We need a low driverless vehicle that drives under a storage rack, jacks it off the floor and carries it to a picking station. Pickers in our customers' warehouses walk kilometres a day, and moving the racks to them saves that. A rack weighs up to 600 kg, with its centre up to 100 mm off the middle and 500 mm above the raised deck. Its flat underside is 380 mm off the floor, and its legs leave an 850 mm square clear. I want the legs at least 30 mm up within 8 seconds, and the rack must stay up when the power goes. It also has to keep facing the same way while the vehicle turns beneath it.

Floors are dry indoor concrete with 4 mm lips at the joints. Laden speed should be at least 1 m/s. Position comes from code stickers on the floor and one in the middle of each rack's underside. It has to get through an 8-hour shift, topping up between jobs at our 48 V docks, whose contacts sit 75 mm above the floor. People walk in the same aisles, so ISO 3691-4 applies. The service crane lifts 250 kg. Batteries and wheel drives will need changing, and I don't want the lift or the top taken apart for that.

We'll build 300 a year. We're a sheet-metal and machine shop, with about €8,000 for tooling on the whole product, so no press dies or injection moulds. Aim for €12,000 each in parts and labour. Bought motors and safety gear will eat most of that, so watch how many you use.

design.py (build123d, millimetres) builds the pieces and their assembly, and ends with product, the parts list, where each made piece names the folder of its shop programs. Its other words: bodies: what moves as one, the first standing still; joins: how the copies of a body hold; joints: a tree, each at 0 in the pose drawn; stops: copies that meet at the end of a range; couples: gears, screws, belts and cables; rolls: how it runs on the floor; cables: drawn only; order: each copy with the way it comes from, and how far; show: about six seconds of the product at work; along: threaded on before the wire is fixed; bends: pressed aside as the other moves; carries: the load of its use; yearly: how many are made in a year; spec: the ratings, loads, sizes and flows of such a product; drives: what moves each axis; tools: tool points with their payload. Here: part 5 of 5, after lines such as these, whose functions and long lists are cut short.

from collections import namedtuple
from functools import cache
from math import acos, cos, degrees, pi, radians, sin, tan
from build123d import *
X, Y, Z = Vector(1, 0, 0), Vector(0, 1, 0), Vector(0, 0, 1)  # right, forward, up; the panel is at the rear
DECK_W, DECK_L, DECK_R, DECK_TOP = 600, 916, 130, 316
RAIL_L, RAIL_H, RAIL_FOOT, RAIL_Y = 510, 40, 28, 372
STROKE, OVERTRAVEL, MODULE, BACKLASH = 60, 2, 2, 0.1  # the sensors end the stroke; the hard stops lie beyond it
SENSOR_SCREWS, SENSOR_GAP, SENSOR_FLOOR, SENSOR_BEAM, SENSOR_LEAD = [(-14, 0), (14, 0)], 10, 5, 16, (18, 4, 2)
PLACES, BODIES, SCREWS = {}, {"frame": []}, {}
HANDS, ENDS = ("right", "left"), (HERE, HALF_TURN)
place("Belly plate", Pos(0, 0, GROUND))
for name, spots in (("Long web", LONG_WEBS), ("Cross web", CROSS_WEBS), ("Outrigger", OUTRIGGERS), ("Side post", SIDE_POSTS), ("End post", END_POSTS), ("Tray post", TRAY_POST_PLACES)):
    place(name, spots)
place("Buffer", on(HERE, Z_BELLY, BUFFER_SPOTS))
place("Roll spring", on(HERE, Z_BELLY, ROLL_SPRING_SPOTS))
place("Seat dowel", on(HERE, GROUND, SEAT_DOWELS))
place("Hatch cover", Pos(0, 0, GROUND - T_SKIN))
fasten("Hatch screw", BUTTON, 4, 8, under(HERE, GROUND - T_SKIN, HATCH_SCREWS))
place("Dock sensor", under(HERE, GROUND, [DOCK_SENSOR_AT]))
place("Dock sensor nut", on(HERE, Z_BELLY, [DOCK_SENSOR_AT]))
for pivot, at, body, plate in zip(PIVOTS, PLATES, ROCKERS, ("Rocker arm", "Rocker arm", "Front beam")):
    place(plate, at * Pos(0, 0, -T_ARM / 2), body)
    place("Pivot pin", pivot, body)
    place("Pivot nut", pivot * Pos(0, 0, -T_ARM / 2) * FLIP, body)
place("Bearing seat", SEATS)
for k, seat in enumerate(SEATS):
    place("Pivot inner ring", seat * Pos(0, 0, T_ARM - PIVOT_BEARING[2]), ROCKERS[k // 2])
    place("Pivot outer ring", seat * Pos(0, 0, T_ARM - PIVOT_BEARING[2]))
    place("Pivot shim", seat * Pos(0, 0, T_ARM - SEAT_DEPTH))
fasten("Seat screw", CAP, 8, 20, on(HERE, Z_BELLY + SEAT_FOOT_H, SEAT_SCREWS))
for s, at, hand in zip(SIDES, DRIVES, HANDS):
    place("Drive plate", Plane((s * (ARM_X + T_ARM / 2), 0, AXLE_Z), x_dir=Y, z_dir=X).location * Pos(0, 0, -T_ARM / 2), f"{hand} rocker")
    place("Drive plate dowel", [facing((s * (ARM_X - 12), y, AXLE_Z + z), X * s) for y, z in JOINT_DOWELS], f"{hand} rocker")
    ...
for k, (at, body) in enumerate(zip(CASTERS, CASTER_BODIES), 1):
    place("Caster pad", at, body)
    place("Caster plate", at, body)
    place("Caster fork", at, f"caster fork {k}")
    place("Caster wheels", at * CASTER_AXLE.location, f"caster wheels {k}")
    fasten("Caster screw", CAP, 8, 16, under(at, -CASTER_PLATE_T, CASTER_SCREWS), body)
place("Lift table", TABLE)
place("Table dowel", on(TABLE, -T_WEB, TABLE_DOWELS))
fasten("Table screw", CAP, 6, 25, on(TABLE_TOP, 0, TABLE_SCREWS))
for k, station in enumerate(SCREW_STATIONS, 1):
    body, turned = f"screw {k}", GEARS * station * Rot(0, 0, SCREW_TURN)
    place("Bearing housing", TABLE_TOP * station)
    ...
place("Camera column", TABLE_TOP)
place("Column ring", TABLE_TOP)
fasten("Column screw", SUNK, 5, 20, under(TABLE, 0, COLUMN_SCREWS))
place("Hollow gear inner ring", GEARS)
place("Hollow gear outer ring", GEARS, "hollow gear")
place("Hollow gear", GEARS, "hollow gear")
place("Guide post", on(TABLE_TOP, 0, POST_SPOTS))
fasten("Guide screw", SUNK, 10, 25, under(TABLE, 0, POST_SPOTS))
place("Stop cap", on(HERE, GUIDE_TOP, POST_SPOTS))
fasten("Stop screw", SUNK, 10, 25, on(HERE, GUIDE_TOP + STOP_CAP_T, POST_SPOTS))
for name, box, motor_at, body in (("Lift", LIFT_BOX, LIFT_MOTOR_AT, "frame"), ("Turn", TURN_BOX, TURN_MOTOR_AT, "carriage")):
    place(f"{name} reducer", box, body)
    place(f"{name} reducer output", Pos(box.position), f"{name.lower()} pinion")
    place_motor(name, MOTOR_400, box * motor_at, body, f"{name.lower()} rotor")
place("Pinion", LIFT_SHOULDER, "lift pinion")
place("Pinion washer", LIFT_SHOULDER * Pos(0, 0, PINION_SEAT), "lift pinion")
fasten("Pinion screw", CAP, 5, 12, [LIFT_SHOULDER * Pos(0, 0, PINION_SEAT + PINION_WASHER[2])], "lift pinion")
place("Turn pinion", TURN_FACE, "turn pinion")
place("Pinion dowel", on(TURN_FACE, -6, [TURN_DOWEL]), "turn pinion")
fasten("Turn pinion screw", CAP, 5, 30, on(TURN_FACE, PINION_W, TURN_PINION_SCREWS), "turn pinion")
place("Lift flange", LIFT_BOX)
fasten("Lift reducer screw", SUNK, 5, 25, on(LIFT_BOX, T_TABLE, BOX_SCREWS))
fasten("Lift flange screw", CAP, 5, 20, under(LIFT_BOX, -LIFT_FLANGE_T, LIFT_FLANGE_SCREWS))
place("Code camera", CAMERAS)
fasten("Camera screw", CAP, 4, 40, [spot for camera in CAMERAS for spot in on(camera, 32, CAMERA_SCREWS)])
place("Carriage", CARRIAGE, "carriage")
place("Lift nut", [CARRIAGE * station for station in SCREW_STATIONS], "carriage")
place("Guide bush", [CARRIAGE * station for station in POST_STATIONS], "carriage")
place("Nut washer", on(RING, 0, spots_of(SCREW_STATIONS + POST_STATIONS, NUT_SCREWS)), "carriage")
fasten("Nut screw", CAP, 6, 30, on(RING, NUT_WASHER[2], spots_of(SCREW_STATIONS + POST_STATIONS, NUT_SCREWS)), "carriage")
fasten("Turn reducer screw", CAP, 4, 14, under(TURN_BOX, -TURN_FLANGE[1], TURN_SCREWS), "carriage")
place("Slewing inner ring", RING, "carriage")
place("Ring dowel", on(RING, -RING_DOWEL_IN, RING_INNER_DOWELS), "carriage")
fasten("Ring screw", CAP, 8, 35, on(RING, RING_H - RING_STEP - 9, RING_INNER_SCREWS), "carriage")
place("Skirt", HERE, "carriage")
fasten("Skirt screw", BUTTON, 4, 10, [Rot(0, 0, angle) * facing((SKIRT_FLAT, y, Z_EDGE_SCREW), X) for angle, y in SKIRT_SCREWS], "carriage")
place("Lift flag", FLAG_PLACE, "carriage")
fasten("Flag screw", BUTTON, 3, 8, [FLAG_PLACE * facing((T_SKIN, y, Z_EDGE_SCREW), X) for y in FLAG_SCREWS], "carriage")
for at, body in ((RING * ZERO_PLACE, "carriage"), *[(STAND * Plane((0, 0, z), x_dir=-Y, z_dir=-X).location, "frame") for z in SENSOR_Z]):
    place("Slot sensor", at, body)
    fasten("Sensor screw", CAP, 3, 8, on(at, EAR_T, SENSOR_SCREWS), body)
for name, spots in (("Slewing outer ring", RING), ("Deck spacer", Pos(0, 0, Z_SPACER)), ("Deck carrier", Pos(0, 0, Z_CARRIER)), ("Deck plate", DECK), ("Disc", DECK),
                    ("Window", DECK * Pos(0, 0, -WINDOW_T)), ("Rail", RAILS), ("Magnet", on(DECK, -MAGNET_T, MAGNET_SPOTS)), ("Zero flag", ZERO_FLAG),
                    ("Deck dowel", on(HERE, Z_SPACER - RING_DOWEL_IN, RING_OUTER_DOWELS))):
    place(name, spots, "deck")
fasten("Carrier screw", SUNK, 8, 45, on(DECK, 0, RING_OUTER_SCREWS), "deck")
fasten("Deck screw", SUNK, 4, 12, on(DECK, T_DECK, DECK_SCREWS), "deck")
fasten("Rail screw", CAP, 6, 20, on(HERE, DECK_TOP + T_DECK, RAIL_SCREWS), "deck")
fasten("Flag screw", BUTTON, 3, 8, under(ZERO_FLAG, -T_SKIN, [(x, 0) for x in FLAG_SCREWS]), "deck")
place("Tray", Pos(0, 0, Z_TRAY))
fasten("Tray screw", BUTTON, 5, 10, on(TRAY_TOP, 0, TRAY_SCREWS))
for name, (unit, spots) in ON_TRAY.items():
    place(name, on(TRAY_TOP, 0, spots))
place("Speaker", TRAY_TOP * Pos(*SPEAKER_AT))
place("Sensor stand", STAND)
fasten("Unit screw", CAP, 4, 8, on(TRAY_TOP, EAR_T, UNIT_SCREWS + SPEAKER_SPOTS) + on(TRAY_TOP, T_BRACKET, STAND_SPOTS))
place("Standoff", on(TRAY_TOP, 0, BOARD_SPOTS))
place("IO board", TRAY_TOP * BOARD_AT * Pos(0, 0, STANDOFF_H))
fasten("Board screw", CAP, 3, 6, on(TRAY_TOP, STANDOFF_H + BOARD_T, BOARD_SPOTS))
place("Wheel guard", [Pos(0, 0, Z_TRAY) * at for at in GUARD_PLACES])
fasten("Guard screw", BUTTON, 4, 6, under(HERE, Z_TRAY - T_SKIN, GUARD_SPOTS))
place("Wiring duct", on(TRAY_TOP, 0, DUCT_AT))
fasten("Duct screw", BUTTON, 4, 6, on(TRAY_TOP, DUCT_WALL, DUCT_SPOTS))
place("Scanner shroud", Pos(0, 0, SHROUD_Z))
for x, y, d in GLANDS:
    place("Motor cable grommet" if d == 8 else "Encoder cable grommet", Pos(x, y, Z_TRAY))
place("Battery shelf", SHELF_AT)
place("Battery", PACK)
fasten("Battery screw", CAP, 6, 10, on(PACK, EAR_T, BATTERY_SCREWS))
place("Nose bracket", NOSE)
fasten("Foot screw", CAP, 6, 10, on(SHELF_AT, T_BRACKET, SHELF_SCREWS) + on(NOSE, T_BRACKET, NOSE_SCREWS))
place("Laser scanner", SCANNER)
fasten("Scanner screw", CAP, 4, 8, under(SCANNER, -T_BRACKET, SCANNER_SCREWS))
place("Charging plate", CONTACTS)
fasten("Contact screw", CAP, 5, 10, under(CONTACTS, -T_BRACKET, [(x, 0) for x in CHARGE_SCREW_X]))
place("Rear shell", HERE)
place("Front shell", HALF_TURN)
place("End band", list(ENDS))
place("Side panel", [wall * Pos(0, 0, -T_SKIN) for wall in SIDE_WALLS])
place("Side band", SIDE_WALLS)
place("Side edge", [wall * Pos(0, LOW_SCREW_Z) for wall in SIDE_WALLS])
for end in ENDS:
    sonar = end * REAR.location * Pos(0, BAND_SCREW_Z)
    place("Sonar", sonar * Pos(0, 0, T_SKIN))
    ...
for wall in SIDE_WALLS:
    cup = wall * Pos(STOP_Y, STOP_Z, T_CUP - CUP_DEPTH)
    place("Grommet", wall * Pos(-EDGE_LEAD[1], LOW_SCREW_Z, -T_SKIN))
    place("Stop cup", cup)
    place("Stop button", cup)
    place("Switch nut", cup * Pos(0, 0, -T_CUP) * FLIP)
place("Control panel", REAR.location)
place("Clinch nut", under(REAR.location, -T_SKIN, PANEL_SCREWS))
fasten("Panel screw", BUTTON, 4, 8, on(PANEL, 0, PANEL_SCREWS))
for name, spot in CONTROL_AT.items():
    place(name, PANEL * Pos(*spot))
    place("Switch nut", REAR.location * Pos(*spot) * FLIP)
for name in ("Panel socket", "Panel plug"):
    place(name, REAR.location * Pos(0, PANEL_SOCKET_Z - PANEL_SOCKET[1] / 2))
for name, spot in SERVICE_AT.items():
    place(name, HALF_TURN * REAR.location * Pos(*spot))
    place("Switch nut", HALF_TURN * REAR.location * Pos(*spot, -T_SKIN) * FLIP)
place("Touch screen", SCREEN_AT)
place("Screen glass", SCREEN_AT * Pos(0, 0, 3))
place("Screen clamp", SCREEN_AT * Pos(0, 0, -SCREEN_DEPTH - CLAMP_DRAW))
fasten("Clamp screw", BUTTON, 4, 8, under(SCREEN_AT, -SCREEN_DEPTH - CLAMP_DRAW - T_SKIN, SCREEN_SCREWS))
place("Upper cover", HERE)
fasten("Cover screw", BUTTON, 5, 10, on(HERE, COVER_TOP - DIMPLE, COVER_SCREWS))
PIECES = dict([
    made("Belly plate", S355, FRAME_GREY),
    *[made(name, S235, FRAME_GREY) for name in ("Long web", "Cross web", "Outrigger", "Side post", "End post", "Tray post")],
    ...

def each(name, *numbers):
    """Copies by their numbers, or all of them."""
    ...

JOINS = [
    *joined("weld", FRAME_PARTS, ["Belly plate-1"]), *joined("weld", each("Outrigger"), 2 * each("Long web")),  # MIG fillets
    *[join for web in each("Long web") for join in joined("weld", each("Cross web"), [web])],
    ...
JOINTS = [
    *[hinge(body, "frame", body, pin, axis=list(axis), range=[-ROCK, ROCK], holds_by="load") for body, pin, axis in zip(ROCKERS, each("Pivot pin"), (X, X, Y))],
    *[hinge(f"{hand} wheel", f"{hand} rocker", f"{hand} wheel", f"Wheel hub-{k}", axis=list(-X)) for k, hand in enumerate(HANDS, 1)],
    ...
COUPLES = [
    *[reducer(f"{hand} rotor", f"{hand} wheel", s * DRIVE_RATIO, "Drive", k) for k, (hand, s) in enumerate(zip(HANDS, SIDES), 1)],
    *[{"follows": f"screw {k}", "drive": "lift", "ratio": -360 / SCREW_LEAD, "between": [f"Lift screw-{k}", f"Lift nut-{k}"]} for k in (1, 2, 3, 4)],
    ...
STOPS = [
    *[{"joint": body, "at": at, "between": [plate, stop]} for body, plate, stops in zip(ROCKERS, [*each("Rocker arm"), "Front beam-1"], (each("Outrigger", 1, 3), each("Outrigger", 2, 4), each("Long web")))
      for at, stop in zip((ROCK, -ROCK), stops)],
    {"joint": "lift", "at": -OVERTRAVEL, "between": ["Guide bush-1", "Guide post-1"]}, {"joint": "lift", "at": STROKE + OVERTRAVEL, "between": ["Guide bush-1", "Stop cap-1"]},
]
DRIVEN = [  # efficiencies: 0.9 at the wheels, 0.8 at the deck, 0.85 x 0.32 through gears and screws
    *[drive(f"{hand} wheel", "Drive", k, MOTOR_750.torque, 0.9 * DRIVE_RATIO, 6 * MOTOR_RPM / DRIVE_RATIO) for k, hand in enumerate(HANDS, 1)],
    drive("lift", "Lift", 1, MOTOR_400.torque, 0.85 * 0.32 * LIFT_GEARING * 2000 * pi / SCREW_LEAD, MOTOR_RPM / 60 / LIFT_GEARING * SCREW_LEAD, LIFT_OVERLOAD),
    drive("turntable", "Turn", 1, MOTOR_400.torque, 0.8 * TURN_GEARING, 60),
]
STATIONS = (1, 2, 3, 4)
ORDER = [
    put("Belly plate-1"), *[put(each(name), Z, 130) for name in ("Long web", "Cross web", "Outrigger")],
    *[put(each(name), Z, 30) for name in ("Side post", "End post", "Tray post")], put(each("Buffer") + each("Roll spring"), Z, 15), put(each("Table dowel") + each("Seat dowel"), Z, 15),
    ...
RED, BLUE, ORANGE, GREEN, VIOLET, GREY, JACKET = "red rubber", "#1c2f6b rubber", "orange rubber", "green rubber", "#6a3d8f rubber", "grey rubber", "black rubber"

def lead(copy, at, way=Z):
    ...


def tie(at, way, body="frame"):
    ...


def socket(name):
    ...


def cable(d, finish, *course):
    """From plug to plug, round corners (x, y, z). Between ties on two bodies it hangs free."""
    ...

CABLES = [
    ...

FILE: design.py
    cable(3, GREY, lead("Slot sensor-2", SENSOR_LEAD, X), 29, (-12, -274, 262), 20, socket("low")),
    cable(3, GREY, lead("Slot sensor-3", SENSOR_LEAD, X), 50, 23, socket("high")),
    cable(3, GREY, lead("Slot sensor-1", SENSOR_LEAD, X), 12, (-4, -50, 228), (-90, -90, 220), tie((-105, -90, 220), -X, "carriage"), tie((-232, -10, 216), Y), 17,
          (-265, 12, 226), (-265, -154, 250), 14, socket("zero")),
]

PAYLOAD = 600  # with its centre within 100 of the lift's axis
product = {
    "name": "Jacking warehouse AGV",
    "yearly": 300,
    "pieces": PIECES,
    "bodies": BODIES,
    "joins": JOINS,
    "joints": JOINTS,
    "stops": STOPS,
    "bends": [[buffer, arm] for buffer, arm in zip(each("Buffer"), each("Rocker arm", 1, 1, 2, 2))] + [[spring, "Front beam-1"] for spring in each("Roll spring")],
    "couples": COUPLES,
    "drives": DRIVEN,
    "tools": [{"on": "Deck carrier-1", "at": [0, 0, DECK_TOP + RAIL_H], "payload_kg": PAYLOAD}],  # midway between the rails' tops
    "rolls": {"along": list(Y), "wheels": [[f"{hand} wheel", f"Tyre-{k}"] for k, hand in enumerate(HANDS, 1)] + [[f"caster wheels {k}", f"Caster wheels-{k}"] for k in STATIONS]},
    "carries": [{"on": each("Rail"), "newtons": round(9.81 * PAYLOAD)}],
    "cables": CABLES,
    "order": ORDER,
    "show": [{"move": {"roll": 500}, "seconds": 1.5}, {"light": True, "seconds": 0.3}, {"move": {"lift": STROKE}, "seconds": 1.5}, {"move": {"turntable": 180}, "seconds": 2},
             {"move": {"roll": 1000}, "seconds": 1.5}, {"move": {"lift": 0}, "seconds": 1.2}],
    "spec": {"grams": 200000, "volts": 48, "run_hours": 8},
}
